**Kick-off: standard-size analog servo, 15 kg cm class**

We want a stronger servo for our hobby range. Customers fit it to dry-weather model cars, aircraft and small robots, and most returns in this class are stripped gears. A contract manufacturer will build it for us, 100,000 a year, and it ships without a horn.

**Performance**
- At 6 V: 1.5 N m at stall, 375 degrees a second unloaded. Supply is 4.8 to 6 V from the receiver.
- The gears must survive repeated stalls.
- It must hold 0.5 N m steadily.
- 180 degrees of commanded travel. After a bad signal the shaft must stop within 15 degrees beyond either end.
- At most 1 degree of free play at the horn.

**What it fits**
- Panel cut-out 41 x 20.6 mm, in panels up to 3 mm thick, without unplugging or cutting the lead.
- Four fixings up to 4 mm in diameter, on 48.7 x 10 mm, centred on the cut-out.
- Output axis on the long centreline, 10.15 mm from the centre of the cut-out.
- Customers' horns: 25-tooth, 5.9 mm spline with an M3 screw. The usual link pulls 20 mm from the axis and 3.5 mm above the top of the case.
- Receiver: three-pole plug at 2.54 mm pitch, on a lead of at least 240 mm. Pulses come at 50 Hz; 520 to 2,520 microseconds span the travel, with neutral at 1,520.

**Limits**
- At most 50 mm from base to shaft tip, and at most 70 g.
- Use from -10 to 55 °C. It need not be waterproof.
- An owner must be able to change gears with a small cross-head screwdriver.

**Cost**
- At most 7 US dollars ex works, packed. This class sells on price, so put money where stall loads are carried and save it elsewhere.

## Design

### The motor and cut-out set the ratio

The cut-out allows a body of about 40.5 x 20.2 mm. With 1 mm walls and draft, that leaves 17.8 mm inside at the bottom seam, so the motor is a 17 mm brushed can, 18 mm long. It gives 16,600 rpm at 6 V and stalls at 10 mN m, or 9.6 mN m behind the lead and bridge.

Speed caps the ratio: 16,600 x 6 / 375 = 266. Torque sets its floor. At an assumed efficiency of 0.67, 1,500 / (9.6 x 0.67) = 233. I choose 254.3, which gives about 1.63 N m and 392 degrees a second. The parts must survive 1.63 N m.

### Four stages folded onto two pins

Three equal stages need 6.3:1 each. Even with ten-tooth pinions at module 0.3, the wheels would be 0.3 x (63 + 2) = 19.5 mm across, and the cover is 18.2 mm wide inside. So there are four stages: 10:51, 12:49, 13:48 and 13:43.

Laid in a row, their centre distances add up to 38.65 mm before any wheel radius is counted, in a 38.5 mm room. I fold them instead. The first three stages all have 9.15 mm centres and the last has 11.2 mm, so two fixed pins carry every intermediate gear. The motor stands under the far pin.

That pin cannot pass through the motor's pinion. A small turret on the deck covers the pinion, carries the pin and opens toward wheel 1. Wheel 2 is a top hat over the turret.

### Where the stall load needs steel

The last mesh carries 1.63 / 0.0086 = 190 N. Over a 4 mm face at module 0.4, with a form factor near 0.35, the roots see about 340 MPa. That is more than free-cutting brass yields at, so the output gear is hardened stainless steel 420 and gear 3 is case-hardened 16MnCr5.

Wheels 1 and 2 see about 55 and 140 MPa. They are brass, which turns and hobs quickly and serves the price. Their pinions are case-hardened steel, pressed in by knurled hubs.

Gear 3 is metal injection moulded in one piece. Its pinion runs straight into its wheel, which leaves a hob no run-out. The mould also gives both sets of teeth fully round roots. I estimate up to 610 MPa in the wheel's roots, still to be tested.

Taken as point loads on a 12.2 mm span, gear 3 bends the centre pin with about 700 N mm. That is 900 MPa in a 2 mm pin. A 1.5 mm pin would see 2,100 MPa, about the limit of hardened bearing steel. Brass bushes spread the pin loads into the plastic at three of the four ends; the far pin's foot sits straight in the turret.

### Holding the output shaft while reading its angle

At stall, a 20 mm horn pulls with 82 N. The two bearing centres are 7.6 mm apart, and the link acts 13.55 mm above the lower one. The upper bearing gets 82 x 13.55 / 7.6 = 146 N from the horn and 33 N from the mesh, about 180 N in all. With the pull reversed, the lower one gets about 235 N. Plain bushes would be cheaper, but their wear would add to the free play, so I pay for two ball bearings.

The upper is 6 x 10 x 2.5 mm, rated at 218 N static. The lower is 6 x 13 x 3.5 mm, rated at 440 N. It sits inside the output gear, on a hollow boss of the deck, so the potentiometer's shaft can pass through into a slot in the gear. A sensor geared in from the side would add its own backlash.

Both bearings are open. A shielded lower one is 5 mm wide and would cut right through the 4 mm wheel and its 1 mm skirt.

At the foot of the bearing's 5.98 mm spigot, 235 N x 1.75 mm gives about 22 MPa. Five braces carry the force on to the lips at the walls. I estimate up to 53 MPa in a brace's corner, still to be tested.

A lug on the output gear meets two blocks in the cover 10 degrees past each end of travel. At stall, 250 N on 2.2 x 2.3 mm is about 50 MPa.

### A plastic case, for price and mass

An aluminium middle piece would carry motor heat away better, but its seats need machining on every unit. In aluminium throughout, the case would gain about 14 g and take the servo from 60 to about 74 g. All three pieces are therefore PA6-GF30, and 100,000 a year pays for their moulds.

Each piece is shaped for a plain two-plate mould, with 0.5 degree of draft on its main walls and no side cores. The top cover parts at the underside of its flanges, the middle case at its deck and the bottom cover at its seam.

The flanges are 2.5 mm thick. Their holes are slotted out to the ends, because a closed hole would leave a 0.65 mm sliver.

Each shaft line is held relative to the centre pin's seat, within 0.06 mm. I estimate that the teeth's contact ratio then stays just above 1.05 at the limit.

### Board, wiring and bought parts

The board lies 2.4 mm above the bottom cover's floor, and the motor's two tabs solder straight into it. One tab is 1.5 mm wide and the other's hole is only 1.3 mm, so the motor cannot go in reversed. An analog servo chip stands beside the motor and switches a bridge of four transistors. Three slack wires reach the potentiometer.

A self-resetting thermal fuse in the motor's feed lies on the board, under the back of the can. It is a 0.9 mm strap in a 1 mm gap, and heat-conducting silicone fills the rest.

Two M1.6 screws through the deck hold the motor. Glue would be cheaper, but the motor's pinion is pressed on, and an owner could then never change it. The heads are sunk 0.4 mm and stay 0.9 mm below wheel 2. Set square across the case, one of them would catch gear 1 by 0.2 mm as it slides out, so the pair is turned by 10 degrees.

The 265 mm lead has three 1.2 mm cores. It leaves through a soft grommet 3 mm above the base, so the servo can tilt lead first into its panel. The case squeezes the grommet onto the lead.

Motor, potentiometer, thermal fuse, bearings, pins, screws and plug are bought.

### Building and opening it

1. Press the bush into the deck, slide gear 1 under the turret and drop in the centre pin.
2. Solder the thermal fuse to the board and coat it with the silicone, then solder motor, potentiometer, lead and board together on the bench. Screw in the potentiometer, then screw the motor to the deck from above, with a drop of low-strength threadlocker on each screw.
3. Fit the far pin, gear 2, the output gear with its bearing, and gear 3. Grease them.
4. Fit the top cover with two 18 mm screws. It stays on while neutral is trimmed from below.
5. Fit the bottom cover with four 30 mm screws that reach the top cover.

An owner removes six cross-head screws to reach the gears. Outer bearing rings are pressed and inner rings slide, so the output gear lifts off by hand.

### Check against the brief

The model does not yet include the change required below before release: it still has the fits, shaft lines and backlash that give too much free play.

- **Stall torque and speed at 6 V:** to be tested. I calculate 1.63 N m and 392 degrees a second, but the torque rests on an assumed efficiency, and its margin of 9 % must also cover the thermal fuse's resistance. The speed leaves out the train's drag against a margin of only 4 %. At 4.8 V they fall to 1.3 N m and 313.
- **Repeated stalls:** to be tested. For the gears, the 340 and 140 MPa above leave out the notch at the tooth roots, so fatigue life has to be worked out before release, for brass wheel 2 above all. There is no current limit, and a stall draws about 17 W, so a long one can burn the motor. In a closed plastic case that is a fire risk, so the thermal fuse lies against the can. I start with one that carries 2.6 A at room temperature, and less as the can heats it. Tests must settle that rating: it has to trip in time at a stall's 2.3 to 2.9 A, yet carry the 1.1 A of the 0.5 N m load at 55 °C. Such a fuse also swells as it trips, and silicone oil can harm it, so tests must show that it still trips every time with only 0.1 mm of silicone between it and the can. The fuse costs a little stall torque, and a tripped servo stays limp until it cools.
- **Holding 0.5 N m:** to be tested. I estimate 2.4 W in the motor. Moving that load takes about 5 W, which suits a minute at a time.
- **Travel and stops:** the 180 degrees are met, and the stops stand 10 degrees beyond. That they hold isn't shown: nothing cushions a full-speed hit, so its load on lug, blocks and teeth must be calculated and then tested.
- **Free play:** missed. The teeth alone give 0.5 degree, but bores, bushes and bearings bring my estimate to 1.5. Closer fits would cost more. Shaft lines 0.06 mm too far apart also open each mesh by 2 x 0.06 x tan 20° = 0.044 mm, which adds 0.4 degree at the horn and makes 1.9. Still, before release closer fits, closer shaft lines and less backlash must together give up 0.9 degree; how to share that out, and at what price, has to be worked out.
- **Cut-out, fixings and output axis:** met once in place. The body is 40.5 x 20.2 mm and the holes are at least 4.45 mm.
- **Fitting through a 3 mm panel:** to be tested. Tilting the servo in needs an estimated 40.7 of the 41 mm.
- **Horn:** met at 20 mm, with a 25-tooth, 5.9 mm spline, an M3 thread and 180 of 218 N on the upper bearing. Below 16 mm, a stall overloads the upper bearing, so the instructions must ask for 16 mm or more.
- **Signal:** to be tested. The timing parts need checking on first samples; a trimmer sets neutral.
- **Lead and plug:** met, 265 mm and three poles at 2.54 mm.
- **Height and mass:** met, 45.2 mm and 60 g.
- **-10 to 55 °C:** to be tested. The plastic case holds heat in. Dust can reach the open bearings.
- **Gear change:** met, with one cross-head screwdriver; a new output gear must come with its lower bearing fitted. The motor's pinion is changed together with motor, board, potentiometer and lead, as one spare. With gears 3 and 2 lifted off, two screws free the motor and two more the potentiometer. Neutral must be trimmed after that swap.
- **7 dollars:** not costed; parts, moulds, assembly and packing still need pricing before release. The moulded case, brass first wheels and one-piece gear 3 serve it.

design.py (build123d, millimetres) builds the pieces and their assembly, and ends with product, the parts list, where each made piece names the folder of its shop programs. Its other words: bodies: what moves as one, the first standing still; joins: how the copies of a body hold; joints: a tree, each at 0 in the pose drawn; couples: gears, screws, belts and cables; cables: drawn only; order: each copy with the way it comes from, and how far; show: about six seconds of the product at work; in_place: wound, tied or threaded where it sits; yearly: how many are made in a year; spec: the ratings, loads, sizes and flows of such a product; drives: what moves each axis; tolerances: datums, sizes and fits that matter, by piece. Part 1 of 2:

FILE: design.py
"""Standard-size analog servo, 15 kg cm: moulded case, four metal spur stages, two ball bearings."""

import math

from build123d import *


# Case
LENGTH, WIDTH, HEIGHT = 40.5, 20.2, 40.5
CORNER_R = 0.8
DRAFT = 0.5
WALL, SIDE_WALL, ROOT_R = 1.2, 1.0, 0.4
DECK_Z = 26.0  # seam of top cover and middle case
BASE_Z = 4.5  # seam of middle case and bottom cover
REGISTER_PLAY, LEAD_IN = 0.04, 0.3

# Top cover
FLANGE_Z, FLANGE_T, FLANGE_LENGTH, FLANGE_TIP_W, FLANGE_R = 27.3, 2.5, 54.5, 19.6, 2.0
MOUNT_PITCH, MOUNT_D, MOUNT_SLOT = (48.7, 10.0), 4.5, 2.5  # standard servo mounting pattern
GUSSET_LENGTH, GUSSET_H, GUSSET_T = 4.3, 1.8, 1.0
SHOULDER_Z, ROOF_Z, EDGE_R = 36.4, 38.8, 0.25
HOUSING_W, HOUSING_D, HOUSING_BLEND = 19.4, 19.95, 8.0
SLOPE_FOOT_X, SLOPE_TOP_X = -19.8, -17.6
PAD_X, PAD_SIZE, PAD_Z, PAD_RIM, PAD_R = -7.6, (12.6, 16.9), 39.8, 0.35, 0.6
LABEL_T, LABEL_PLAY = 0.2, 0.2
BUMP_D, BUMP_Z, BUMP_BLEND = 5.0, 39.7, 0.8
RING_D, RING_Z, CAP_D, SHAFT_HOLE_D = 13.0, 40.1, 10.8, 6.2
RIBS, RIB_T, RIB_REACH, RIB_H = 6, 0.9, 9.8, 1.1
BOSS_Z = 36.6  # underside of the bearing and bush seats
STOP_T, STOP_Z = 2.5, 34.0

# Screws: thread-forming, 2 mm, pan head with cross recess
SCREW_D, SCREW_HEAD_D, SCREW_HEAD_H, PILOT_D, CLEAR_D = 2.0, 3.8, 1.66, 1.6, 2.2
TOP_SCREW_X, TOP_SCREW_Y, TOP_SCREW_Z = 3.1, 8.1, 38.0
TOP_SCREW_L, CASE_SCREW_L, SENSOR_SCREW_L = 18, 30, 5
CASE_SCREW_PITCH, POST_D = (36.0, 15.7), 4.0
NOTCH_Z, NOTCH_R = 2.2, 2.05
TIP_ROOM = 0.8

# Gear train as (module, teeth, profile shift); ratio 254.3:1
MOTOR_PINION, WHEEL_1 = (0.3, 10, 0.4), (0.3, 51, -0.4)  # module 0.3 is the finest hob
PINION_1, WHEEL_2 = (0.3, 12, 0.4), (0.3, 49, -0.4)
PINION_2, WHEEL_3 = (0.3, 13, 0.5), (0.3, 48, -0.5)
PINION_3, OUTPUT_WHEEL = (0.4, 13, 0.55), (0.4, 43, -0.55)
PRESSURE_ANGLE, BACKLASH, SINTERED_BACKLASH = 20, 0.02, 0.05  # backlash is taken off each gear; wheel 3 is left as sintered and has more

# Shaft lines
OUTPUT_X = (LENGTH - WIDTH) / 2
CENTRE_X = OUTPUT_X - PINION_3[0] * (PINION_3[1] + OUTPUT_WHEEL[1]) / 2
FAR_X = CENTRE_X - PINION_2[0] * (PINION_2[1] + WHEEL_3[1]) / 2  # far pin and motor
SHAFT_LINE_BAND = 0.12  # position of the moulded seats from the centre pin's
# Limits of the fits as [under, over]: moulded seats, the lower bearing's spigot, knurled hubs and gear 3's lapped bore
SEAT_BAND, SPIGOT_BAND, KNURL_BAND, BORE_BAND = [-0.05, 0.045], [-0.06, 0.02], [-0.02, 0.03], [-0.01, 0.01]
TRAVEL, OVERTRAVEL = 90, 10  # commanded each way from neutral, and further to the hard stops

# Gears 1 and 2: a hardened pinion's knurled hub is pressed into a brass wheel. Gear 3 is one piece of hardened steel
WHEEL_1_Z, WHEEL_1_T, HUB_1_D, HUB_1_L, PINION_1_L = 26.3, 1.0, 2.9, 1.0, 2.35
WHEEL_2_Z, WHEEL_2_T, HUB_2_D, HUB_2_L, PINION_2_L = 27.8, 1.5, 3.2, 2.6, 2.8
WHEEL_3_Z, WHEEL_3_T, PINION_3_L, THRUST_D, THRUST_H = 34.15, 2.2, 4.45, 4.5, 0.15
HAT_D, HAT_H, HAT_ROOM_D, HAT_ROOM_H = 10.2, 5.9, 8.0, 3.4
BREAK = 0.15
KNURL_PRESS = 0.06  # knurls are drawn as plain cylinders over their crests
MOTOR_PINION_Z, MOTOR_PINION_L = 25.45, 2.0

# Gear pins and their bushes
PIN_D, CENTRE_PIN_L, FAR_PIN_L = 2.0, 13.8, 9.8
GEAR_BORE = 2.02
BUSH_D, BUSH_BORE, BUSH_L, BUSH_PRESS, BUSH_BOSS_D = 3.2, 2.01, 1.8, 0.08, 5.0
DECK_BUSH_Z, FAR_PIN_Z = 24.4, 28.4

# Output gear
SPLINE_TEETH, SPLINE_D, SPLINE_ROOT_D, SPLINE_LAND = 25, 5.9, 5.2, 0.16  # 25T servo spline
SPLINE_TOP_Z, SPLINE_END_D, SPLINE_CHAMFER = 45.2, 5.1, 0.4
HORN_THREAD, HORN_THREAD_L, HORN_DRILL_D, HORN_DRILL_L, HORN_MOUTH_D = 3.0, 5.0, 2.5, 7.0, 3.5  # M3 horn screw
OUTPUT_Z, OUTPUT_T, COLLAR_D, SKIRT_D, SKIRT_L = 29.7, 4.0, 6.9, 15.2, 1.0
# At stall, with a 20 mm horn, the upper bearing carries 180 N and the lower 235 N; their static ratings are 218 and 440 N.
# The boss takes no larger upper bearing, so a horn that is stalled should be 16 mm or longer.
UPPER_BEARING, LOWER_BEARING = (6.0, 10.0, 2.5), (6.0, 13.0, 3.5)  # MR106 and 686, both open and so narrower than the shielded kinds
# Outer rings are pressed in first, and inner rings slide on, so that no force of assembly passes through the balls
RING_PRESS, PLASTIC_PRESS, JOURNAL_PLAY, SPIGOT_PLAY, RELIEF, END_PLAY = 0.01, 0.04, 0.005, 0.02, 0.2, 0.2
SLOT_L, SLOT_W, SLOT_DEPTH = 3.4, 1.45, 2.6
LUG_R, LUG_ANGLE, LUG_H = (5.4, 7.6), 22, 2.6  # stop lug

# Inside of the middle case
DECK_T, SEAT_Z, SEAT_D = 1.3, 23.6, 7.4
LIP_T, LIP_H, END_LIP_L, SIDE_LIP_L, SIDE_LIP_X = 0.9, 1.2, 10.0, 7.0, 11.4
TURRET_D, TURRET_Z, TURRET_ROOM_Z, TURRET_BOSS_D, TURRET_BOSS_Z = 7.2, 28.9, 27.75, 4.2, 31.0
PEDESTAL_D, POCKET_Z, POCKET_PLAY, GEAR_CLEAR, SHUT_OFF = 8.0, 13.6, 0.04, 0.3, 3
BRACE_T, BRACE_PITCH, BRACE_Z, KEEPER_Y, KEEPER_T, MOTOR_PLAY, SHAFT_PLAY = 1.5, 3.6, 28.4, 7.1, 0.8, 0.1, 0.1

# Motor
MOTOR_D, MOTOR_L, MOTOR_BUSH_D, MOTOR_BUSH_H, MOTOR_CAP_H = 17.0, 18.0, 5.0, 1.0, 0.7
MOTOR_SHAFT_D, MOTOR_SHAFT_L, MOTOR_KNURL_D = 1.5, 3.85, 1.58
MOTOR_TAB_T, MOTOR_TAB_Y, MOTOR_TAB_L, TAB_PLAY = 0.3, 5.0, 2.8, 0.3
MOTOR_TAB_W = {1: 1.5, -1: 1.0}  # the plus tab is the wider, and enters only its own hole
# Motor screws: M1.6, pan head with cross recess. The pair is turned from the tabs so that gear 1 slides out past the heads
MOTOR_SCREW_D, MOTOR_SCREW_L, MOTOR_SCREW_HEAD_D, MOTOR_SCREW_HEAD_H, MOTOR_SCREW_CLEAR_D = 1.6, 3.0, 3.2, 1.3, 1.8
MOTOR_SCREW_R, MOTOR_SCREW_ANGLE, MOTOR_SCREW_Z, MOTOR_SCREW_BOSS_D = 5.5, 10, 25.6, 4.0

# Potentiometer
POT_SIZE, POT_Z, POT_BUSH_D, POT_BUSH_H = (11.0, 9.6, 4.6), 18.9, 5.0, 1.5
POT_EAR_Y, POT_EAR_W, POT_EAR_T, POT_SHAFT_D, POT_FLATS = 6.7, 3.8, 0.6, 3.0, 1.5
POT_LUG_X, POT_LUG_PITCH, POT_LUG_L = 14.4, 2.5, 1.5

# Board
BOARD_SIZE, BOARD_T, BOARD_Z, BOARD_NOTCH, BOARD_NOTCH_R = (36.0, 15.6), 1.0, 3.6, 2.5, 1.5
LEAD_PAD_X, LEAD_PAD_Y, LEAD_PAD_PITCH, LEAD_HOLE = 12.6, 1.2, 2.4, 1.0
SENSOR_PAD_X, SENSOR_PAD_Y, SENSOR_PAD_PITCH, SENSOR_HOLE = 16.0, 1.9, 2.0, 0.8
CHIP_AT, CHIP_SIZE, CHIP_PINS, CHIP_PITCH, CHIP_HOLE = (7.6, -4.3), (19.0, 2.8, 8.3), 14, 1.27, 0.8  # ZIP-14 package, 14P5A
FUSE_X, FUSE_SIZE = -4.9, (5.0, 15.0, 0.9)  # between the board and the back of the motor

# Bottom cover
BASE_R, GUIDE_T, GUIDE_H, GUIDE_X, GUIDE_Y, BOARD_PLAY, LEDGE_Z = 1.0, 1.2, 0.9, 8.0, 4.2, 0.2, 3.45

# Lead, grommet and plug
CORE_D, SENSOR_WIRE_D = 1.2, 0.8
LEAD_SAG = 0.5  # the cores pass under the sensor wires' solder joints
LEAD_PLAY, GROMMET_SQUEEZE = 0.05, 0.4  # the grommet slides on the lead until the covers squeeze it
LEAD_Z = BOARD_Z - CORE_D / 2  # so low that the servo tilts lead first into a 41 x 20.6 panel cut-out
GROMMET_WAIST, GROMMET_LIP, GROMMET_LIP_T, GROMMET_NOSE = (5.6, 3.0), 0.7, 0.9, 3.5
TIE_AT, TIE_ANGLE, TIE_R, TIE_D, TIE_TURNS = (27.2, 34.9, 4.4), 10, 3.75, 1.3, 3
PLUG_SIZE, PLUG_PITCH, PLUG_AT = (14.0, 7.9, 2.6), 2.54, (17.0, 15.2, 0)  # JR servo plug, 2.54 mm pitch
SOCKET_X, SOCKET_L, SOCKET_W, CRIMP_L = 1.0, 12.0, 1.6, 3.0

BOTTOM = (Align.CENTER, Align.CENTER, Align.MIN)
TOP = (Align.CENTER, Align.CENTER, Align.MAX)
UP, DOWN = [0, 0, 1], [0, 0, -1]


def lean(height, angle=DRAFT):
    """How far a drafted wall moves over a height."""
    return height * math.tan(math.radians(angle))


def tip_d(gear):
    module, teeth, shift = gear
    return module * (teeth + 2 + 2 * shift)


def ring_step(bearing):
    """Radial thickness of either ring of a ball bearing."""
    return (bearing[1] - bearing[0]) / 6


BASE_LENGTH, BASE_WIDTH = (size - 2 * lean(DECK_Z - BASE_Z) for size in (LENGTH, WIDTH))
END_WALL_X = BASE_LENGTH / 2 - SIDE_WALL  # inner face at the lower seam
SIDE_WALL_Y = BASE_WIDTH / 2 - SIDE_WALL
UNDER_DECK_Z = DECK_Z - DECK_T
CEILING_Z = ROOF_Z - WALL
LOWER_BEARING_Z, UPPER_BEARING_Z = OUTPUT_Z - SKIRT_L, BOSS_Z + END_PLAY
SLOT_Z = LOWER_BEARING_Z + LOWER_BEARING[2] + RELIEF
SPIGOT_D, SPIGOT_Z = LOWER_BEARING[0] - SPIGOT_PLAY, LOWER_BEARING_Z + LOWER_BEARING[2] - END_PLAY
OUTPUT_L, COLLAR_TOP = SPLINE_TOP_Z - OUTPUT_Z, BOSS_Z - OUTPUT_Z
JOURNAL_D, JOURNAL_TOP = UPPER_BEARING[0] - JOURNAL_PLAY, COLLAR_TOP + UPPER_BEARING[2] + LEAD_IN
LOWER_SEAT_D, LOWER_SEAT_TOP = LOWER_BEARING[1] - RING_PRESS, LOWER_BEARING[2] - SKIRT_L
RELIEF_D = LOWER_BEARING[1] - 2 * ring_step(LOWER_BEARING)
WAIST_Z = (DECK_Z + BASE_Z) / 2
LABEL_SIZE = tuple(size - 2 * (PAD_RIM + LABEL_PLAY) for size in PAD_SIZE)
GROMMET_SLOT = (3 * CORE_D + LEAD_PLAY, CORE_D + LEAD_PLAY)
CASE_SCREWS = [(sx * CASE_SCREW_PITCH[0] / 2, sy * CASE_SCREW_PITCH[1] / 2) for sx in (1, -1) for sy in (1, -1)]
TOP_SCREWS = [(TOP_SCREW_X, side * TOP_SCREW_Y) for side in (-1, 1)]
SENSOR_SCREWS = [(OUTPUT_X, side * POT_EAR_Y) for side in (-1, 1)]
MOTOR_SCREWS = [(FAR_X - side * MOTOR_SCREW_R * math.sin(math.radians(MOTOR_SCREW_ANGLE)),
                 side * MOTOR_SCREW_R * math.cos(math.radians(MOTOR_SCREW_ANGLE))) for side in (1, -1)]
SOCKETS = {side: (PLUG_AT[0] - SOCKET_X, PLUG_AT[1] - side * PLUG_PITCH, PLUG_SIZE[2] / 2) for side in (1, 0, -1)}
# solder holes as (x, y, diameter)
MOTOR_PADS = {side: (FAR_X, side * MOTOR_TAB_Y, width + TAB_PLAY) for side, width in MOTOR_TAB_W.items()}
LEAD_PADS = {side: (LEAD_PAD_X, LEAD_PAD_Y + side * LEAD_PAD_PITCH, LEAD_HOLE) for side in (1, 0, -1)}
SENSOR_PADS = {side: (SENSOR_PAD_X, SENSOR_PAD_Y + side * SENSOR_PAD_PITCH, SENSOR_HOLE) for side in (-1, 0, 1)}
CHIP_PADS = {n: (CHIP_AT[0] + (n - (CHIP_PINS + 1) / 2) * CHIP_PITCH, CHIP_AT[1] + (-1) ** n * CHIP_PITCH, CHIP_HOLE) for n in range(1, CHIP_PINS + 1)}


def level(z):
    return Plane.XY.offset(z)


def toothed(gear, backlash=BACKLASH, round_root=False):
    """Involute outline with a tooth on +x. A round root is one arc, tangent to both flanks at the base circle."""
    module, teeth, shift = gear
    alpha = math.radians(PRESSURE_ANGLE)
    pitch_r, tip_r = module * teeth / 2, tip_d(gear) / 2
    base_r, root_r = pitch_r * math.cos(alpha), tip_r - 2.25 * module
    thickness = module * (math.pi / 2 + 2 * shift * math.tan(alpha)) - backlash
    start_r = max(base_r, root_r)
    radii = [start_r + (tip_r - start_r) * (k / 4) ** 1.5 for k in range(5)]

    def half_angle(r):
        roll = math.acos(min(base_r / r, 1))
        return thickness / (2 * pitch_r) + math.tan(alpha) - alpha - math.tan(roll) + roll

    def polar(r, angle):
        return r * math.cos(angle), r * math.sin(angle)

    step, foot = 2 * math.pi / teeth, half_angle(start_r)
    with BuildSketch() as outline:
        with BuildLine():
            for middle in (k * step for k in range(teeth)):
                rising, falling = ([polar(r, middle + side * half_angle(r)) for r in radii] for side in (-1, 1))
                Spline(*rising)
                ThreePointArc(rising[-1], polar(tip_r, middle), falling[-1])
                Spline(*falling)
                if round_root:
                    TangentArc(falling[0], polar(start_r, middle + step - foot), tangent=polar(-1, middle + foot))
                    continue
                ThreePointArc(polar(root_r, middle + foot), polar(root_r, middle + step / 2), polar(root_r, middle + step - foot))
                if root_r < base_r:
                    Line(polar(root_r, middle - foot), rising[0])
                    Line(falling[0], polar(root_r, middle + foot))
        make_face()
    return outline.sketch


def turned(*profile):
    """Half section through (diameter, z) points, ready to revolve about z."""
    with BuildSketch(Plane.XZ) as section:
        with BuildLine():
            Polyline(*[(d / 2, z) for d, z in profile], close=True)
        make_face()
    return section.sketch


def hollow(length, width, post_r, mouth_z, floor_z):
    """Inside of a case part, drafted from its mouth, with a screw post grown into each corner."""
    with BuildPart() as room:
        with BuildSketch(level(mouth_z)) as plan:
            Rectangle(length, width)
            with GridLocations(CASE_SCREW_PITCH[0] + 2 * post_r, CASE_SCREW_PITCH[1] + 2 * post_r, 2, 2):
                RectangleRounded(4 * post_r, 4 * post_r, post_r, mode=Mode.SUBTRACT)
            fillet([v for v in plan.vertices() if math.isclose(abs(v.X), length / 2) or math.isclose(abs(v.Y), width / 2)], 2 * ROOT_R)
        extrude(amount=floor_z - mouth_z)
        draft(room.faces().sort_by(Axis.Z)[1:-1], level(mouth_z), math.copysign(DRAFT, floor_z - mouth_z))
        fillet(room.edges().group_by(Axis.Z)[-1 if floor_z > mouth_z else 0], ROOT_R)
    return room.part


def housing_plan(inset):
    """Raised gear housing: straight at the label end, a disc round the output."""
    with BuildSketch() as plan:
        with Locations((OUTPUT_X, 0)):
            Rectangle(OUTPUT_X - SLOPE_FOOT_X, HOUSING_W - 2 * inset, align=(Align.MAX, Align.CENTER))
            Circle(HOUSING_D / 2 - inset)
        fillet([v for v in plan.vertices() if 0 < v.X < OUTPUT_X - 1], HOUSING_BLEND)
    return plan.sketch


def end_slope(inset):
    """Side view of what the sloped end takes off the gear housing."""
    run, rise = SLOPE_TOP_X - SLOPE_FOOT_X, ROOF_Z - SHOULDER_Z
    x, z = SLOPE_FOOT_X + inset / 2, SHOULDER_Z - inset
    with BuildSketch(Plane.XZ) as side:
        Polygon((x, z), (x + 2 * run, z + 2 * rise), (-LENGTH, z + 2 * rise), (-LENGTH, z), align=None)
    return side.sketch


def gear_room():
    """The hollow of the top cover, less its bosses, ribs and stops."""
    length, width = LENGTH - 2 * SIDE_WALL, WIDTH - 2 * SIDE_WALL
    step_z, pocket_z = SHOULDER_Z - WALL, PAD_Z - LABEL_T - WALL
    with BuildPart() as limit:
        with BuildSketch(level(step_z)):
            add(housing_plan(WALL))
        extrude(amount=CEILING_Z - step_z, taper=DRAFT)
        extrude(end_slope(WALL), amount=WIDTH, both=True, mode=Mode.SUBTRACT)
        with Locations((0, 0, step_z)):
            Box(LENGTH, WIDTH, step_z, align=TOP)
    with BuildPart() as room:
        add(hollow(length, width, POST_D / 2, DECK_Z, CEILING_Z))
        add(limit.part, mode=Mode.INTERSECT)
        # the label pad is cored out from below
        with BuildSketch(level(CEILING_Z)):
            with Locations((PAD_X, 0)):
                RectangleRounded(PAD_SIZE[0] - 1.5 * WALL, PAD_SIZE[1] - 2 * WALL, PAD_R)
        extrude(amount=pocket_z - CEILING_Z, taper=2)
        # bearing seat and bush bosses, tied by a rib along the line of centres
        with BuildSketch(level(BOSS_Z)):
            with Locations((OUTPUT_X, 0)):
                Circle(UPPER_BEARING[1] / 2 + WALL)
            with Locations((CENTRE_X, 0), (FAR_X, 0)):
                Circle(BUSH_BOSS_D / 2)
            with Locations(((OUTPUT_X + FAR_X) / 2, 0)):
                Rectangle(OUTPUT_X - FAR_X, RIB_T)
            with Locations(*TOP_SCREWS):
                Circle(POST_D / 2 + 0.3)
        extrude(amount=pocket_z - BOSS_Z, mode=Mode.SUBTRACT)
        # half posts carry the top screws' clamp force down to the deck
        with BuildSketch(level(BOSS_Z)):
            with Locations(*[(x, y + math.copysign(WALL - 0.1, y)) for x, y in TOP_SCREWS]):
                Rectangle(POST_D, 2 * WALL)
        extrude(amount=DECK_Z - BOSS_Z, taper=DRAFT, mode=Mode.SUBTRACT)
        # hard stops past the commanded travel: blocks between bearing boss and side wall, which the lug meets face to face
        for side in (1, -1):
            with BuildSketch(Plane((OUTPUT_X, 0, STOP_Z)).rotated((0, 0, side * (TRAVEL + OVERTRAVEL + LUG_ANGLE / 2)))):
                with Locations((UPPER_BEARING[1] / 2 + LEAD_IN + 0.1, side * STOP_T / 2)):
                    Rectangle(WIDTH / 4, STOP_T, align=(Align.MIN, Align.CENTER))
            extrude(amount=CEILING_Z - STOP_Z, taper=-DRAFT, mode=Mode.SUBTRACT)
    return room.part


def make_top_cover():
    flange_top = FLANGE_Z + FLANGE_T
    seat_d, seat_z = UPPER_BEARING[1] - PLASTIC_PRESS, UPPER_BEARING_Z + UPPER_BEARING[2]
    relief_d, bush_d = UPPER_BEARING[1] - 2 * ring_step(UPPER_BEARING), BUSH_D - BUSH_PRESS
    with BuildPart() as cover:
        # body, parted at the underside of the flanges
        with BuildSketch(level(FLANGE_Z)) as plan:
            RectangleRounded(LENGTH, WIDTH, CORNER_R)
        extrude(amount=SHOULDER_Z - FLANGE_Z, taper=DRAFT)
        fillet(cover.edges().group_by(Axis.Z)[-1], EDGE_R)
        extrude(plan.sketch, amount=DECK_Z - FLANGE_Z)
        # mounting flanges with keyhole slots and a gusset each
        with BuildSketch(level(FLANGE_Z)) as flange:
            root, tip = LENGTH / 2 - CORNER_R, FLANGE_LENGTH / 2
            Polygon((root, -WIDTH / 2), (tip, -FLANGE_TIP_W / 2), (tip, FLANGE_TIP_W / 2), (root, WIDTH / 2), align=None)
            fillet(flange.vertices().group_by(Axis.X)[-1], FLANGE_R)
            mirror(about=Plane.YZ)
        extrude(amount=FLANGE_T, taper=DRAFT)
        with BuildSketch(level(flange_top)):
            with GridLocations(*MOUNT_PITCH, 2, 2):
                Circle(MOUNT_D / 2)
            with GridLocations(FLANGE_LENGTH, MOUNT_PITCH[1], 2, 2):
                Rectangle(MOUNT_D, MOUNT_SLOT)
        extrude(amount=-FLANGE_T, taper=DRAFT, mode=Mode.SUBTRACT)
        with BuildSketch(Plane.XZ):
            root, tip = LENGTH / 2 - EDGE_R, LENGTH / 2 + GUSSET_LENGTH
            Polygon((root, flange_top), (tip, flange_top), (tip, flange_top + 0.2), (root, flange_top + GUSSET_H), align=None)
            mirror(about=Plane.YZ)
        extrude(amount=GUSSET_T / 2, both=True)
        # raised gear housing with its sloped end
        with BuildSketch(level(SHOULDER_Z - 2 * EDGE_R)):
            add(housing_plan(0))
        extrude(amount=ROOF_Z - SHOULDER_Z + 2 * EDGE_R, taper=DRAFT)
        extrude(end_slope(0), amount=WIDTH, both=True, mode=Mode.SUBTRACT)
        fillet(cover.edges().group_by(Axis.Z)[-1], EDGE_R)
        # label pad, and the bump over the centre pin
        with BuildSketch(level(ROOF_Z)):
            with Locations((PAD_X, 0)):
                RectangleRounded(*PAD_SIZE, PAD_R)
        extrude(amount=PAD_Z - ROOF_Z, taper=2)
        with BuildSketch(level(ROOF_Z)) as bump:
            with Locations((CENTRE_X, 0)):
                Circle(BUMP_D / 2)
            with Locations((PAD_X, 0)):
                Rectangle(PAD_SIZE[0] - LABEL_PLAY, 2 * BUMP_D)
            fillet([v for v in bump.vertices() if 1 < abs(v.Y) < BUMP_D / 2], BUMP_BLEND)
        extrude(amount=BUMP_Z - ROOF_Z, taper=2)
        with BuildSketch(level(PAD_Z)):
            with Locations((PAD_X, 0)):
                RectangleRounded(PAD_SIZE[0] - 2 * PAD_RIM, PAD_SIZE[1] - 2 * PAD_RIM, PAD_R)
        extrude(amount=-LABEL_T, mode=Mode.SUBTRACT)
        # bearing boss with six sloping ribs
        with Locations((OUTPUT_X, 0, ROOF_Z)):
            Cone(RING_D / 2, RING_D / 2 - lean(RING_Z - ROOF_Z, 2), RING_Z - ROOF_Z, align=BOTTOM)
        fillet(cover.edges().group_by(Axis.Z)[-1], EDGE_R)
        with Locations((OUTPUT_X, 0, RING_Z)):
            Cylinder(CAP_D / 2, HEIGHT - RING_Z, align=BOTTOM)
        fillet(cover.edges().group_by(Axis.Z)[-1], EDGE_R)
        for k in range(RIBS):
            radial = Vector(1, 0, 0).rotate(Axis.Z, 360 * k / RIBS)
            with BuildSketch(Plane((OUTPUT_X, 0, ROOF_Z), radial, radial.cross(Vector(0, 0, 1)))):
                root = RING_D / 2 - EDGE_R
                Polygon((root, -EDGE_R), (RIB_REACH, -EDGE_R), (RIB_REACH, 0.1), (root, RIB_H), align=None)
            extrude(amount=RIB_T / 2, both=True)
        # gear room, bearing seat and bush seats
        add(gear_room(), mode=Mode.SUBTRACT)
        with BuildSketch(Plane.XZ.shift_origin((OUTPUT_X, 0, 0))):
            Polygon(*[(d / 2, z) for d, z in (
                (0, BOSS_Z), (seat_d + 2 * LEAD_IN, BOSS_Z), (seat_d, BOSS_Z + LEAD_IN), (seat_d, seat_z), (relief_d, seat_z),
                (relief_d, seat_z + RELIEF), (SHAFT_HOLE_D, seat_z + RELIEF), (SHAFT_HOLE_D, HEIGHT), (0, HEIGHT))], align=None)
        revolve(axis=Axis((OUTPUT_X, 0, 0), (0, 0, 1)), mode=Mode.SUBTRACT)
        with Locations(*[Location((x, 0, BOSS_Z), (180, 0, 0)) for x in (CENTRE_X, FAR_X)]):
            CounterSinkHole(bush_d / 2, bush_d / 2 + BREAK, BUSH_L, 90)
        # top screws: a spot face, and a hole that runs down the half post
        with Locations(*[Location((x, y, TOP_SCREW_Z), (0, 0, -math.copysign(90, y))) for x, y in TOP_SCREWS]):
            Cylinder(NOTCH_R, HEIGHT - TOP_SCREW_Z, align=BOTTOM, mode=Mode.SUBTRACT)
            Cone(CLEAR_D / 2 + lean(TOP_SCREW_Z - DECK_Z), CLEAR_D / 2, TOP_SCREW_Z - DECK_Z, align=TOP, mode=Mode.SUBTRACT)
        # pilot holes for the case screws, cored up to the shoulder
        with Locations(*[(x, y, DECK_Z) for x, y in CASE_SCREWS]):
            depth = SHOULDER_Z - WALL - DECK_Z
            Cone(PILOT_D / 2 + lean(depth / 4), PILOT_D / 2 - lean(3 * depth / 4), depth, align=BOTTOM, mode=Mode.SUBTRACT)
            Cone(CLEAR_D / 2, PILOT_D / 2, 2 * LEAD_IN, align=BOTTOM, mode=Mode.SUBTRACT)
    return cover.part


def motor_room():
    """The hollow of the middle case, less its motor pocket, seats and bosses."""
    pocket_r = MOTOR_D / 2 + MOTOR_PLAY
    boss_z = TOP_SCREW_Z - TOP_SCREW_L - TIP_ROOM - SIDE_WALL
    with BuildPart() as room:
        add(hollow(2 * END_WALL_X, 2 * SIDE_WALL_Y, POST_D / 2, BASE_Z, UNDER_DECK_Z))
        # curved wall round the motor
        drop = lean(UNDER_DECK_Z - POCKET_Z)
        with BuildSketch(Plane.XZ.shift_origin((FAR_X, 0, 0))):
            Polygon((pocket_r, UNDER_DECK_Z), (pocket_r + drop, POCKET_Z), (pocket_r + WALL - drop, POCKET_Z), (pocket_r + WALL, UNDER_DECK_Z), align=None)
        half = revolve(axis=Axis((FAR_X, 0, 0), (0, 0, 1)), revolution_arc=90, mode=Mode.SUBTRACT)
        mirror(half, about=Plane.XZ, mode=Mode.SUBTRACT)
        with BuildSketch(level(POCKET_Z)):
            with Locations((FAR_X, 0)):
                with PolarLocations(pocket_r + WALL + 0.2, 2, start_angle=-60, angular_range=240, rotate=False):
                    Rectangle(WALL + 0.2, 2)
        extrude(amount=UNDER_DECK_Z - POCKET_Z, taper=-DRAFT, mode=Mode.SUBTRACT)
        # seats of motor and potentiometer, and the boss under the centre bush
        with BuildSketch(level(SEAT_Z)):
            with Locations((FAR_X, 0), (OUTPUT_X, 0)):
                Circle(SEAT_D / 2)
            with Locations((CENTRE_X, 0)):
                Circle(BUSH_BOSS_D / 2)
            with Locations((FAR_X, 0), (OUTPUT_X, 0)):
                Rectangle(RIB_T, WIDTH)
            with Locations((FAR_X, 0)):
                SlotCenterToCenter(2 * MOTOR_SCREW_R, MOTOR_SCREW_BOSS_D, rotation=90 + MOTOR_SCREW_ANGLE)
            with Locations((OUTPUT_X, 0)):
                Rectangle(LENGTH, RIB_T, align=(Align.MAX, Align.CENTER))
        extrude(amount=UNDER_DECK_Z - SEAT_Z, mode=Mode.SUBTRACT)
        # bosses for the top screws and the potentiometer, grown into the side walls
        for places, z in ((TOP_SCREWS, boss_z), (SENSOR_SCREWS, POT_Z + POT_EAR_T)):
            with BuildSketch(level(z)):
                with Locations(*[(x, y + math.copysign(POST_D / 2, y)) for x, y in places]):
                    SlotCenterToCenter(POST_D, PILOT_D + 2 * SIDE_WALL, rotation=90)
            extrude(amount=UNDER_DECK_Z - z, taper=-DRAFT, mode=Mode.SUBTRACT)
        # keeper ribs run down from the top screws' bosses and hold the board
        with BuildSketch(level(BOARD_Z + BOARD_T)):
            with GridLocations(0, WIDTH, 1, 2):
                with Locations((TOP_SCREW_X, 0)):
                    Rectangle(RIB_T, WIDTH - 2 * KEEPER_Y)
        extrude(amount=UNDER_DECK_Z - BOARD_Z - BOARD_T, taper=-DRAFT, mode=Mode.SUBTRACT)
    return room.part


def turret_room():
    """Room of the motor pinion above the deck."""
    r, height = (MOTOR_BUSH_D + POCKET_PLAY) / 2, TURRET_ROOM_Z - DECK_Z
    with BuildPart() as room:
        with Locations((FAR_X, 0, DECK_Z)):
            Cone(r, r - lean(height, SHUT_OFF), height, align=BOTTOM)
    return room.part


def make_middle_case():
    bush_d = BUSH_D - BUSH_PRESS
    with BuildPart() as case:
        with BuildSketch(level(DECK_Z)):
            RectangleRounded(LENGTH, WIDTH, CORNER_R)
        extrude(amount=BASE_Z - DECK_Z, taper=DRAFT)
        add(motor_room(), mode=Mode.SUBTRACT)
        # two fingers under the keeper ribs take the board by its edges, and so clock the motor that stands on it
        with BuildSketch(level(BOARD_Z + BOARD_T)):
            with GridLocations(0, BOARD_SIZE[1] + BOARD_PLAY + KEEPER_T, 1, 2):
                with Locations((TOP_SCREW_X, 0)):
                    Rectangle(RIB_T, KEEPER_T)
        extrude(amount=-BOARD_T - LEAD_IN)
        chamfer(case.edges().group_by(Axis.Z)[0].filter_by(Axis.X), LEAD_IN)
        # lips that locate the top cover
        inset = SIDE_WALL + REGISTER_PLAY + LIP_T / 2
        with BuildSketch(level(DECK_Z)):
            with GridLocations(LENGTH - 2 * inset, 0, 2, 1):
                Rectangle(LIP_T, END_LIP_L)
            with GridLocations(2 * SIDE_LIP_X, WIDTH - 2 * inset, 2, 2):
                Rectangle(SIDE_LIP_L, LIP_T)
        extrude(amount=LIP_H, taper=DRAFT)
        chamfer(case.edges().group_by(Axis.Z)[-1], LEAD_IN)
        # turret over the motor pinion: open toward gear 1, it carries the far pin
        with BuildSketch(level(DECK_Z)):
            with Locations((FAR_X, 0)):
                Circle(TURRET_D / 2)
            with Locations((CENTRE_X, 0)):
                Rectangle(tip_d(WHEEL_1) + 2 * GEAR_CLEAR, WIDTH, mode=Mode.SUBTRACT)
        extrude(amount=TURRET_Z - DECK_Z, taper=DRAFT)
        with Locations((FAR_X, 0, TURRET_ROOM_Z)):
            Cone(TURRET_BOSS_D / 2, TURRET_BOSS_D / 2 - lean(TURRET_BOSS_Z - TURRET_ROOM_Z), TURRET_BOSS_Z - TURRET_ROOM_Z, align=BOTTOM)
        add(turret_room(), mode=Mode.SUBTRACT)
        with Locations((FAR_X, 0, DECK_Z)):
            Cylinder((MOTOR_BUSH_D + POCKET_PLAY) / 2, DECK_Z - SEAT_Z, align=TOP, mode=Mode.SUBTRACT)
        with Locations((FAR_X, 0, TURRET_BOSS_Z)):
            CounterSinkHole(PIN_D / 2, PIN_D / 2 + BREAK, TURRET_BOSS_Z - FAR_PIN_Z, 90)
        # holes of the motor screws, with sunk seats for their heads
        with Locations(*[(x, y, DECK_Z) for x, y in MOTOR_SCREWS]):
            Cylinder(MOTOR_SCREW_HEAD_D / 2 + BREAK, DECK_Z - MOTOR_SCREW_Z, align=TOP, mode=Mode.SUBTRACT)
            Cylinder(MOTOR_SCREW_CLEAR_D / 2, DECK_Z - SEAT_Z, align=TOP, mode=Mode.SUBTRACT)
        # seat of the centre bush
        with Locations((CENTRE_X, 0, DECK_Z)):
            CounterSinkHole(bush_d / 2, bush_d / 2 + BREAK, DECK_Z - DECK_BUSH_Z, 90)
        # hollow spigot of the lower bearing; its pedestal is flatted to clear gear 1
        with BuildSketch(level(DECK_Z)):
            with Locations((OUTPUT_X, 0)):
                Circle(PEDESTAL_D / 2)
            with Locations((OUTPUT_X - SPIGOT_D / 2 - 0.05, 0)):
                Rectangle(PEDESTAL_D, PEDESTAL_D, align=(Align.MAX, Align.CENTER), mode=Mode.SUBTRACT)
        extrude(amount=LOWER_BEARING_Z - DECK_Z, taper=DRAFT)
        # braces lead the last mesh's force from the pedestal out to the lips: a pair to each side wall, one to the end wall
        for angle, aside in ((0, 0), *[(angle, side * BRACE_PITCH / 2) for angle in (-90, 90) for side in (-1, 1)]):
            radial = Vector(1, 0, 0).rotate(Axis.Z, angle)
            with BuildSketch(Plane((OUTPUT_X, 0, DECK_Z), radial, radial.cross(Vector(0, 0, 1))).offset(aside)):
                tip = WIDTH / 2 - inset
                Polygon((0, 0), (tip, 0), (tip, LIP_H), (PEDESTAL_D / 2 + WALL, BRACE_Z - DECK_Z), (0, BRACE_Z - DECK_Z), align=None)
            extrude(amount=BRACE_T / 2, both=True)
        with Locations((OUTPUT_X, 0, LOWER_BEARING_Z)):
            Cylinder(SPIGOT_D / 2, SPIGOT_Z - LOWER_BEARING_Z, align=BOTTOM)
        chamfer(case.edges().group_by(Axis.Z)[-1], LEAD_IN)
        with Locations((OUTPUT_X, 0, SEAT_Z)):
            bore_r = POT_SHAFT_D / 2 + SHAFT_PLAY
            Cone(bore_r + lean(SPIGOT_Z - SEAT_Z), bore_r, SPIGOT_Z - SEAT_Z, align=BOTTOM, mode=Mode.SUBTRACT)
            Cylinder((POT_BUSH_D + POCKET_PLAY) / 2, POT_BUSH_H, align=BOTTOM, mode=Mode.SUBTRACT)
        with Locations((OUTPUT_X, 0, SEAT_Z), (FAR_X, 0, SEAT_Z)):
            Cone(POT_BUSH_D / 2 + LEAD_IN, POT_BUSH_D / 2, LEAD_IN, align=BOTTOM, mode=Mode.SUBTRACT)
        # case screw holes, cored from both ends
        with Locations(*[(x, y, WAIST_Z) for x, y in CASE_SCREWS]):
            mouth_r = CLEAR_D / 2 + lean(DECK_Z - WAIST_Z)
            Cone(CLEAR_D / 2, mouth_r, DECK_Z - WAIST_Z, align=BOTTOM, mode=Mode.SUBTRACT)
            Cone(mouth_r, CLEAR_D / 2, WAIST_Z - BASE_Z, align=TOP, mode=Mode.SUBTRACT)
        # pilot holes
        with Locations(*[(x, y, DECK_Z) for x, y in TOP_SCREWS]):
            CounterSinkHole(PILOT_D / 2, CLEAR_D / 2, DECK_Z - TOP_SCREW_Z + TOP_SCREW_L + TIP_ROOM, 60)
        with Locations(*[(x, y, POT_Z + POT_EAR_T) for x, y in SENSOR_SCREWS]):
            Cylinder(PILOT_D / 2, SENSOR_SCREW_L - POT_EAR_T + TIP_ROOM, align=BOTTOM, mode=Mode.SUBTRACT)
    return case.part


def grommet_notch():
    """Notch in the bottom cover, in which the middle case's rim squeezes the grommet onto the lead."""
    depth = GROMMET_WAIST[1] - GROMMET_SQUEEZE
    with BuildPart() as notch:
        with BuildSketch(Plane.YZ.offset(END_WALL_X)):
            with Locations((0, BASE_Z)):
                Trapezoid(GROMMET_WAIST[0] + 2 * lean(depth), depth, 90 - DRAFT, rotation=180, align=(Align.CENTER, Align.MIN))
        extrude(amount=2 * SIDE_WALL, both=True)
    return notch.part


def make_bottom_cover():
    wall_x, wall_y = END_WALL_X - REGISTER_PLAY, SIDE_WALL_Y - REGISTER_PLAY
    with BuildPart() as cover:
        with BuildSketch(level(BASE_Z)):
            RectangleRounded(BASE_LENGTH, BASE_WIDTH, CORNER_R)
        extrude(amount=-BASE_Z, taper=DRAFT)
        # corner notches for the screw heads
        with BuildSketch(level(NOTCH_Z)):
            with GridLocations(CASE_SCREW_PITCH[0] + 2 * NOTCH_R, CASE_SCREW_PITCH[1] + 2 * NOTCH_R, 2, 2):
                RectangleRounded(4 * NOTCH_R, 4 * NOTCH_R, NOTCH_R)
        extrude(amount=-NOTCH_Z, taper=-DRAFT, mode=Mode.SUBTRACT)
        fillet([e for e in cover.edges().group_by(Axis.Z)[0] if e.length > 2 * NOTCH_R], BASE_R)
        # hollow: the blocks over the notches are the board's ledges
        add(hollow(2 * wall_x, 2 * wall_y, POST_D / 2, BASE_Z, LEDGE_Z), mode=Mode.SUBTRACT)
        add(hollow(2 * wall_x, 2 * wall_y, NOTCH_R + SIDE_WALL, BASE_Z, WALL), mode=Mode.SUBTRACT)
        # guide ribs locate the board and enter the middle case
        deep_x, deep_y = wall_x - BOARD_SIZE[0] / 2 - BOARD_PLAY, wall_y - BOARD_SIZE[1] / 2 - BOARD_PLAY
        with BuildSketch(level(WALL)):
            with GridLocations(2 * GUIDE_X, 2 * wall_y - deep_y, 2, 2):
                Rectangle(GUIDE_T, deep_y)
            with GridLocations(2 * wall_x - deep_x, 2 * GUIDE_Y, 2, 2):
                Rectangle(deep_x, GUIDE_T)
        extrude(amount=BASE_Z + GUIDE_H - WALL)
        chamfer(cover.edges().group_by(Axis.Z)[-1], LEAD_IN)
        add(grommet_notch(), mode=Mode.SUBTRACT)
        with Locations(*[(x, y, BASE_Z) for x, y in CASE_SCREWS]):
            Hole(CLEAR_D / 2)
    return cover.part


def make_label():
    with BuildPart() as label:
        with BuildSketch():
            RectangleRounded(*LABEL_SIZE, PAD_R)
        extrude(amount=LABEL_T)
    return label.part


def lead_way():
    """The grommet's slot, with a funnel at the nose for threading the lead."""
    with BuildPart() as way:
        with BuildSketch(Plane.YZ):
            SlotOverall(*GROMMET_SLOT)
        extrude(amount=GROMMET_NOSE, both=True)
        with BuildSketch(Plane.YZ.offset(GROMMET_NOSE - 2 * LEAD_IN)):
            SlotOverall(*GROMMET_SLOT)
        extrude(amount=2 * LEAD_IN, taper=-20)
    return way.part


def make_grommet():
    """Strain relief; x = 0 is the outside of the end wall."""
    width, height = GROMMET_WAIST
    groove = SIDE_WALL + 2 * REGISTER_PLAY
    with BuildPart() as grommet:
        with BuildSketch(Plane.YZ):
            Rectangle(width, height)
        extrude(amount=-groove)
        with BuildSketch(Plane.YZ.offset(-groove)):
            RectangleRounded(width + 2 * GROMMET_LIP, height, GROMMET_LIP)
        extrude(amount=-GROMMET_LIP_T)
        with BuildSketch(Plane.YZ):
            RectangleRounded(width + 2 * GROMMET_LIP, height, GROMMET_LIP)
        extrude(amount=GROMMET_NOSE, taper=2)
        add(lead_way(), mode=Mode.SUBTRACT)
    return grommet.part


def spline():
    """The output's V serration, drafted from the journal up, in the output gear's frame."""
    step, half = 360 / SPLINE_TEETH, math.degrees(SPLINE_LAND / SPLINE_D)
    tooth = ((SPLINE_D, -half), (SPLINE_D, half), (SPLINE_ROOT_D, step / 2 - half), (SPLINE_ROOT_D, step / 2 + half))
    with BuildPart() as part:
        with BuildSketch(level(JOURNAL_TOP)):
            Polygon(*[Vector(d / 2, 0).rotate(Axis.Z, k * step + angle) for k in range(SPLINE_TEETH) for d, angle in tooth], align=None)
        extrude(amount=OUTPUT_L - JOURNAL_TOP)
        draft(part.faces().sort_by(Axis.Z)[1:-1], level((JOURNAL_TOP + OUTPUT_L) / 2), DRAFT)
    return part.part


def stop_lug():
    """The sector on top of the output wheel that meets the stops, in the output gear's frame."""
    with BuildPart() as lug:
        with BuildSketch(Plane.XZ.rotated((0, 0, -LUG_ANGLE / 2))):
            with Locations((sum(LUG_R) / 2, OUTPUT_T)):
                Trapezoid(LUG_R[1] - LUG_R[0], LUG_H, 90 - DRAFT, align=(Align.CENTER, Align.MIN))
        revolve(axis=Axis.Z, revolution_arc=LUG_ANGLE)
    return lug.part


def make_output_gear():
    """z = 0 is the wheel's underside."""
    thread_z, drill_z = OUTPUT_L - HORN_THREAD_L, OUTPUT_L - HORN_DRILL_L
    with BuildPart() as gear:
        extrude(toothed(OUTPUT_WHEEL), amount=OUTPUT_T)
        # skirt round the lower bearing, collar and journal of the upper one, and the stop lug
        revolve(turned(
            (0, -SKIRT_L), (SKIRT_D, -SKIRT_L), (SKIRT_D, OUTPUT_T), (COLLAR_D + 2 * lean(COLLAR_TOP - OUTPUT_T, 1), OUTPUT_T), (COLLAR_D, COLLAR_TOP),
            (JOURNAL_D, COLLAR_TOP), (JOURNAL_D, JOURNAL_TOP - RELIEF), (SPLINE_D, JOURNAL_TOP), (0, JOURNAL_TOP)), Axis.Z)
        add(stop_lug())
        # spline; the ends of its teeth are chamfered so that a horn finds them
        add(spline())
        revolve(turned(
            (SPLINE_END_D, OUTPUT_L), (SPLINE_END_D + 4 * SPLINE_CHAMFER, OUTPUT_L),
            (SPLINE_END_D + 4 * SPLINE_CHAMFER, OUTPUT_L - 2 * SPLINE_CHAMFER)), Axis.Z, mode=Mode.SUBTRACT)
        # tapped hole for the horn screw
        revolve(turned(
            (0, OUTPUT_L), (HORN_MOUTH_D, OUTPUT_L), (HORN_THREAD, OUTPUT_L - (HORN_MOUTH_D - HORN_THREAD) / 2), (HORN_THREAD, thread_z),
            (HORN_DRILL_D, thread_z), (HORN_DRILL_D, drill_z), (0, drill_z - lean(HORN_DRILL_D / 2, 31))), Axis.Z, mode=Mode.SUBTRACT)
        # seat of the lower bearing, and the sensor's slot
        revolve(turned(
            (0, -SKIRT_L), (LOWER_SEAT_D + 2 * LEAD_IN, -SKIRT_L), (LOWER_SEAT_D, LEAD_IN - SKIRT_L), (LOWER_SEAT_D, LOWER_SEAT_TOP),
            (RELIEF_D, LOWER_SEAT_TOP), (RELIEF_D, LOWER_SEAT_TOP + RELIEF), (0, LOWER_SEAT_TOP + RELIEF)), Axis.Z, mode=Mode.SUBTRACT)
        with BuildSketch(level(LOWER_SEAT_TOP + RELIEF)):
            RectangleRounded(SLOT_L, SLOT_W, RELIEF)
        extrude(amount=SLOT_DEPTH, mode=Mode.SUBTRACT)
    return gear.part


def bore_profile(d, low, high):
    """A bore with both mouths broken."""
    return turned((0, low), (d + 2 * BREAK, low), (d, low + BREAK), (d, high - BREAK), (d + 2 * BREAK, high), (0, high))


def plain_wheel(gear, thickness, bore):
    with BuildPart() as wheel:
        extrude(toothed(gear), amount=thickness)
        revolve(bore_profile(bore, 0, thickness), Axis.Z, mode=Mode.SUBTRACT)
    return wheel.part


def pinion(gear, face, hub_d, hub_l):
    """Teeth from z = 0 up, and below them a knurled hub that is pressed into the wheel."""
    d = hub_d + KNURL_PRESS
    with BuildPart() as part:
        extrude(toothed(gear), amount=face)
        revolve(turned((0, 0), (d, 0), (d, BREAK - hub_l), (d - 2 * BREAK, -hub_l), (0, -hub_l)), Axis.Z)
        Hole(GEAR_BORE / 2)
    return part.part


def make_wheel_1():
    return plain_wheel(WHEEL_1, WHEEL_1_T, HUB_1_D)


def make_wheel_2():
    """Top-hat wheel: its hollow clears the turret, and its crown lifts the pinion to wheel 3."""
    with BuildPart() as wheel:
        extrude(toothed(WHEEL_2), amount=WHEEL_2_T)
        Cylinder(HAT_D / 2, HAT_H, align=BOTTOM)
        chamfer(wheel.edges().group_by(Axis.Z)[-1], LEAD_IN)
        Cylinder(HAT_ROOM_D / 2, HAT_ROOM_H, align=BOTTOM, mode=Mode.SUBTRACT)
        with Locations((0, 0, HAT_H)):
            CounterSinkHole(HUB_2_D / 2, HUB_2_D / 2 + BREAK, counter_sink_angle=90)
    return wheel.part


def gear_3_body():
    """Wheel 3 from z = 0 up, with a thrust boss on top and pinion 3 below."""
    with BuildPart() as gear:
        # no hob rounds the roots of these teeth, so they are moulded fully round
        extrude(toothed(WHEEL_3, SINTERED_BACKLASH, round_root=True), amount=WHEEL_3_T)
        extrude(toothed(PINION_3, round_root=True), amount=-PINION_3_L)
        Cylinder(THRUST_D / 2, WHEEL_3_T + THRUST_H, align=BOTTOM)
    return gear.part


def make_gear_3():
    with BuildPart() as gear:
        add(gear_3_body())
        revolve(bore_profile(GEAR_BORE, -PINION_3_L, WHEEL_3_T + THRUST_H), Axis.Z, mode=Mode.SUBTRACT)
    return gear.part


def make_pinion_1():
    return pinion(PINION_1, PINION_1_L, HUB_1_D, HUB_1_L)


def make_pinion_2():
    return pinion(PINION_2, PINION_2_L, HUB_2_D, HUB_2_L)


def make_motor_pinion():
    return plain_wheel(MOTOR_PINION, MOTOR_PINION_L, MOTOR_SHAFT_D)


def make_pin_bush():
    with BuildPart() as bush:
        Cylinder(BUSH_D / 2, BUSH_L, align=BOTTOM)
        chamfer(bush.edges().filter_by(GeomType.CIRCLE), BREAK)
        revolve(bore_profile(BUSH_BORE, 0, BUSH_L), Axis.Z, mode=Mode.SUBTRACT)
    return bush.part


def board_outline():
    with BuildSketch() as outline:
        Rectangle(*BOARD_SIZE)
        with GridLocations(*CASE_SCREW_PITCH, 2, 2):
            RectangleRounded(2 * BOARD_NOTCH, 2 * BOARD_NOTCH, BOARD_NOTCH_R, mode=Mode.SUBTRACT)
    return outline.sketch


def make_control_board():
    """Bare board with the holes of motor, lead, sensor wires and controller."""
    with BuildPart() as board:
        extrude(board_outline(), amount=BOARD_T)
        with BuildSketch():
            for pads in (MOTOR_PADS, LEAD_PADS, SENSOR_PADS, CHIP_PADS):
                for x, y, d in pads.values():
                    with Locations((x, y)):
                        Circle(d / 2)
        extrude(amount=BOARD_T, mode=Mode.SUBTRACT)
    return board.part




def make_thermal_fuse():
    """Self-resetting strap fuse, its ends cut short and soldered flat to the board; z = 0 is its underside."""
    with BuildPart() as fuse:
        Box(*FUSE_SIZE, align=BOTTOM)
    return fuse.part


def make_motor_can():
    """Can, magnets and brush cap; z = 0 is the front face."""
    bore = MOTOR_SHAFT_D + 0.04
    with BuildPart() as can:
        Cylinder(MOTOR_D / 2, MOTOR_L, align=TOP)
        fillet(can.edges().group_by(Axis.Z)[-1], 0.6)
        with Locations((0, 0, MOTOR_BUSH_H)):
            Cylinder(MOTOR_BUSH_D / 2, MOTOR_BUSH_H + MOTOR_L + MOTOR_CAP_H, align=TOP)
        for side, width in MOTOR_TAB_W.items():
            with Locations((0, side * MOTOR_TAB_Y, -MOTOR_L)):
                Box(width, MOTOR_TAB_T, MOTOR_TAB_L, align=TOP)
        revolve(turned(
            (0, MOTOR_BUSH_H), (bore, MOTOR_BUSH_H), (bore, -1), (MOTOR_D - 5, -1), (MOTOR_D - 5, 2 - MOTOR_L),
            (bore, 2 - MOTOR_L), (bore, -MOTOR_L - MOTOR_CAP_H), (0, -MOTOR_L - MOTOR_CAP_H)), Axis.Z, mode=Mode.SUBTRACT)
        # tapped holes in the front face
        with Locations(*[(x - FAR_X, y, 0) for x, y in MOTOR_SCREWS]):
            Cylinder(MOTOR_SCREW_D / 2, MOTOR_SCREW_L - MOTOR_SCREW_Z + SEAT_Z + RELIEF, align=TOP, mode=Mode.SUBTRACT)
    return can.part


def make_motor_rotor():
    """Shaft with a knurled end, thrust collar, wound armature and commutator."""
    with BuildPart() as rotor:
        revolve(turned(
            (0, MOTOR_SHAFT_L), (MOTOR_SHAFT_D - 2 * BREAK, MOTOR_SHAFT_L), (MOTOR_KNURL_D, MOTOR_SHAFT_L - BREAK),
            (MOTOR_KNURL_D, MOTOR_SHAFT_L - MOTOR_PINION_L), (MOTOR_SHAFT_D, MOTOR_SHAFT_L - MOTOR_PINION_L), (MOTOR_SHAFT_D, -1.05), (3, -1.05), (3, -2), (9, -2), (9, -3),
            (MOTOR_D - 5.5, -3), (MOTOR_D - 5.5, -12), (9, -12), (9, -13), (3, -13), (3, 2.05 - MOTOR_L),
            (MOTOR_SHAFT_D, 2.05 - MOTOR_L), (MOTOR_SHAFT_D, -MOTOR_L), (0, -MOTOR_L)), Axis.Z)
    return rotor.part


def make_potentiometer_body():
    """z = 0 is the back, which carries the ears and three solder lugs."""
    height = POT_SIZE[2]
    with BuildPart() as body:
        with BuildSketch():
            RectangleRounded(*POT_SIZE[:2], 0.8)
        extrude(amount=height)
        with BuildSketch():
            SlotCenterToCenter(2 * POT_EAR_Y, POT_EAR_W, rotation=90)
            with GridLocations(0, 2 * POT_EAR_Y, 1, 2):
                Circle(CLEAR_D / 2, mode=Mode.SUBTRACT)
        extrude(amount=POT_EAR_T)
        Cylinder(POT_BUSH_D / 2, height + POT_BUSH_H, align=BOTTOM)
        revolve(turned((0, 1), (8, 1), (8, 3), (POT_SHAFT_D + 0.04, 3), (POT_SHAFT_D + 0.04, height + POT_BUSH_H), (0, height + POT_BUSH_H)), Axis.Z, mode=Mode.SUBTRACT)
        with Locations((POT_LUG_X - OUTPUT_X, 0, 0)):
            with GridLocations(0, POT_LUG_PITCH, 1, 3):
                Box(0.3, 1, POT_LUG_L, align=TOP)
    return body.part

def make_potentiometer_shaft():
    """Wiper disc and shaft, with two flats that are pushed into the output gear's slot without play."""
    flat_z = SLOT_Z - POT_Z - LEAD_IN
    with BuildPart() as shaft:
        revolve(turned((0, 1.1), (7.6, 1.1), (7.6, 2.9), (POT_SHAFT_D, 2.9), (POT_SHAFT_D, flat_z + SLOT_DEPTH), (0, flat_z + SLOT_DEPTH)), Axis.Z)
        with Locations((0, 0, flat_z)):
            with GridLocations(0, POT_FLATS + POT_SHAFT_D, 1, 2):
                Box(2 * POT_SHAFT_D, POT_SHAFT_D, SLOT_DEPTH, align=BOTTOM, mode=Mode.SUBTRACT)
        chamfer(shaft.edges().group_by(Axis.Z)[-1].filter_by(GeomType.LINE), LEAD_IN)
    return shaft.part


def inner_ring(bearing):
    bore, _, width = bearing
    with BuildPart() as ring:
        Cylinder(bore / 2 + ring_step(bearing), width, align=BOTTOM)
        Hole(bore / 2)
    return ring.part


def outer_ring(bearing):
    bore, outside, width = bearing
    inner, land = bore + 2 * ring_step(bearing) + 0.02, outside - 2 * ring_step(bearing)
    with BuildPart() as ring:
        revolve(turned((outside, 0), (outside, width), (land, width), (land, width - 0.3), (inner, width - 0.3), (inner, 0.3), (land, 0.3), (land, 0)), Axis.Z)
    return ring.part


def make_upper_bearing_inner_ring():
    return inner_ring(UPPER_BEARING)


def make_upper_bearing_outer_ring():
    return outer_ring(UPPER_BEARING)


def make_lower_bearing_inner_ring():
    return inner_ring(LOWER_BEARING)


def make_lower_bearing_outer_ring():
    return outer_ring(LOWER_BEARING)


def pin(d, length):
    with BuildPart() as part:
        Cylinder(d / 2, length, align=BOTTOM)
        chamfer(part.edges().filter_by(GeomType.CIRCLE), d / 10)
    return part.part


def make_centre_pin():
    return pin(PIN_D, CENTRE_PIN_L)


def make_far_pin():
    return pin(PIN_D, FAR_PIN_L)


def screw(length):
    with BuildPart() as part:
        Cylinder(SCREW_HEAD_D / 2, SCREW_HEAD_H, align=BOTTOM)
        fillet(part.edges().group_by(Axis.Z)[-1], 0.8)
        revolve(turned((0, 0), (SCREW_D, 0), (SCREW_D, 0.8 * SCREW_D - length), (0.2 * SCREW_D, -length), (0, -length)), Axis.Z)
        for plane in (Plane.XZ, Plane.YZ):
            with BuildSketch(plane):
                Polygon((-0.4, 0.4), (0.4, 0.4), (1.1, SCREW_HEAD_H), (-1.1, SCREW_HEAD_H), align=None)
            extrude(amount=0.32, both=True, mode=Mode.SUBTRACT)
        with Locations((0, 0, SCREW_HEAD_H)):
            Cone(0.3, 0.8, SCREW_HEAD_H - 0.5, align=TOP, mode=Mode.SUBTRACT)
    return part.part


def make_top_screw():
    return screw(TOP_SCREW_L)


def make_case_screw():
    return screw(CASE_SCREW_L)


def make_sensor_screw():
    return screw(SENSOR_SCREW_L)


def make_motor_screw():
    """Machine screw; z = 0 is the underside of its head."""
    with BuildPart() as part:
        Cylinder(MOTOR_SCREW_HEAD_D / 2, MOTOR_SCREW_HEAD_H, align=BOTTOM)
        fillet(part.edges().group_by(Axis.Z)[-1], 0.5)
        Cylinder(MOTOR_SCREW_D / 2, MOTOR_SCREW_L, align=TOP)
        with Locations((0, 0, MOTOR_SCREW_HEAD_H)):
            Box(1.7, 0.4, 0.8, align=TOP, mode=Mode.SUBTRACT)
            Box(0.4, 1.7, 0.8, align=TOP, mode=Mode.SUBTRACT)
    return part.part


def make_plug():
    """Three-pole housing; the lead enters at x = 0, and two bevels key it."""
    length, width, height = PLUG_SIZE
    with BuildPart() as plug:
        Box(length, width, height, align=(Align.MAX, Align.CENTER, Align.MIN))
        chamfer(plug.edges().filter_by(Axis.X).group_by(Axis.Z)[0], 0.6)
        # cells of the sockets, and mouths for the receiver's pins
        for side, depth in ((SOCKET_W, SOCKET_X + SOCKET_L), (1.0, length)):
            with BuildSketch(Plane.YZ):
                with Locations((0, height / 2)):
                    with GridLocations(PLUG_PITCH, 0, 3, 1):
                        Rectangle(side, side)
            extrude(amount=-depth, mode=Mode.SUBTRACT)
        # latch windows
        with Locations((-length / 2, 0, height)):
            with GridLocations(0, PLUG_PITCH, 1, 3):
                Box(4, 1.4, 0.6, mode=Mode.SUBTRACT)
    return plug.part


def make_plug_socket():
    """Crimp barrel at x = 0, then a box contact for a 0.64 mm square pin; its leaf and latch are left off."""
    with BuildPart() as socket:
        with BuildSketch(Plane.YZ):
            Rectangle(SOCKET_W, SOCKET_W)
        extrude(amount=-SOCKET_L)
        with BuildSketch(Plane.YZ):
            Circle(CORE_D / 2)
        extrude(amount=-CRIMP_L, mode=Mode.SUBTRACT)
        with BuildSketch(Plane.YZ.offset(-SOCKET_L)):
            Rectangle(0.64, 0.64)
        extrude(amount=SOCKET_L / 2, mode=Mode.SUBTRACT)
    return socket.part


def make_twist_tie():
    """Wound round the four layers of the folded lead."""
    pitch = TIE_D + 0.05
    with BuildPart() as tie:
        with BuildLine():
            coil = Helix(pitch, TIE_TURNS * pitch, TIE_R, center=(0, 0, -TIE_TURNS * pitch / 2))
        with BuildSketch(Plane(coil @ 0, z_dir=coil % 0)):
            Circle(TIE_D / 2)
        sweep(is_frenet=True)
    return tie.part


def beside(path, gap):
    """The path that runs a gap to the left of another."""
    ways = [(Vector(*path[min(k + 1, len(path) - 1)]) - Vector(*path[max(k - 1, 0)])).normalized() for k in range(len(path))]
    return [(x - gap * way.Y, y + gap * way.X, z, 90) for (x, y, z), way in zip(path, ways)]


# The lead is 265 mm long: it is folded in half, and both halves lie on edge in one loop through the tie
LOOP = [
    (28.9, 32.4, 4.4), (28.4, 35.2, 4.4), (28.3, 38.6, 4.3), (29.1, 43.6, 3.6), (30.2, 50.3, 2.9), (30.9, 55.5, 2.4), (30.9, 59.8, 2), (29, 63.1, 2),
    (25.4, 63.8, 2), (21.9, 61.3, 2), (19.9, 56.8, 2), (20.1, 51.9, 2.1), (21.7, 46.9, 2.8), (23.7, 41.8, 3.7), (25.2, 37.7, 4.3), (25.9, 34.7, 4.4), (26.3, 31.9, 4.4)]
# The rest of the middle core as (x, y, z, roll), flat at the grommet and the plug
FROM_GROMMET = [
    (END_WALL_X - 1.2, 0, LEAD_Z, 0), (21.5, 0, LEAD_Z, 0), (25.5, 0, LEAD_Z, 0), (31.5, 0.9, 3.1, 15), (37, 4.8, 3.4, 45),
    (39.5, 12, 3.9, 80), (37.8, 20, 4.4, 90), (32.4, 26.8, 4.4, 90)]
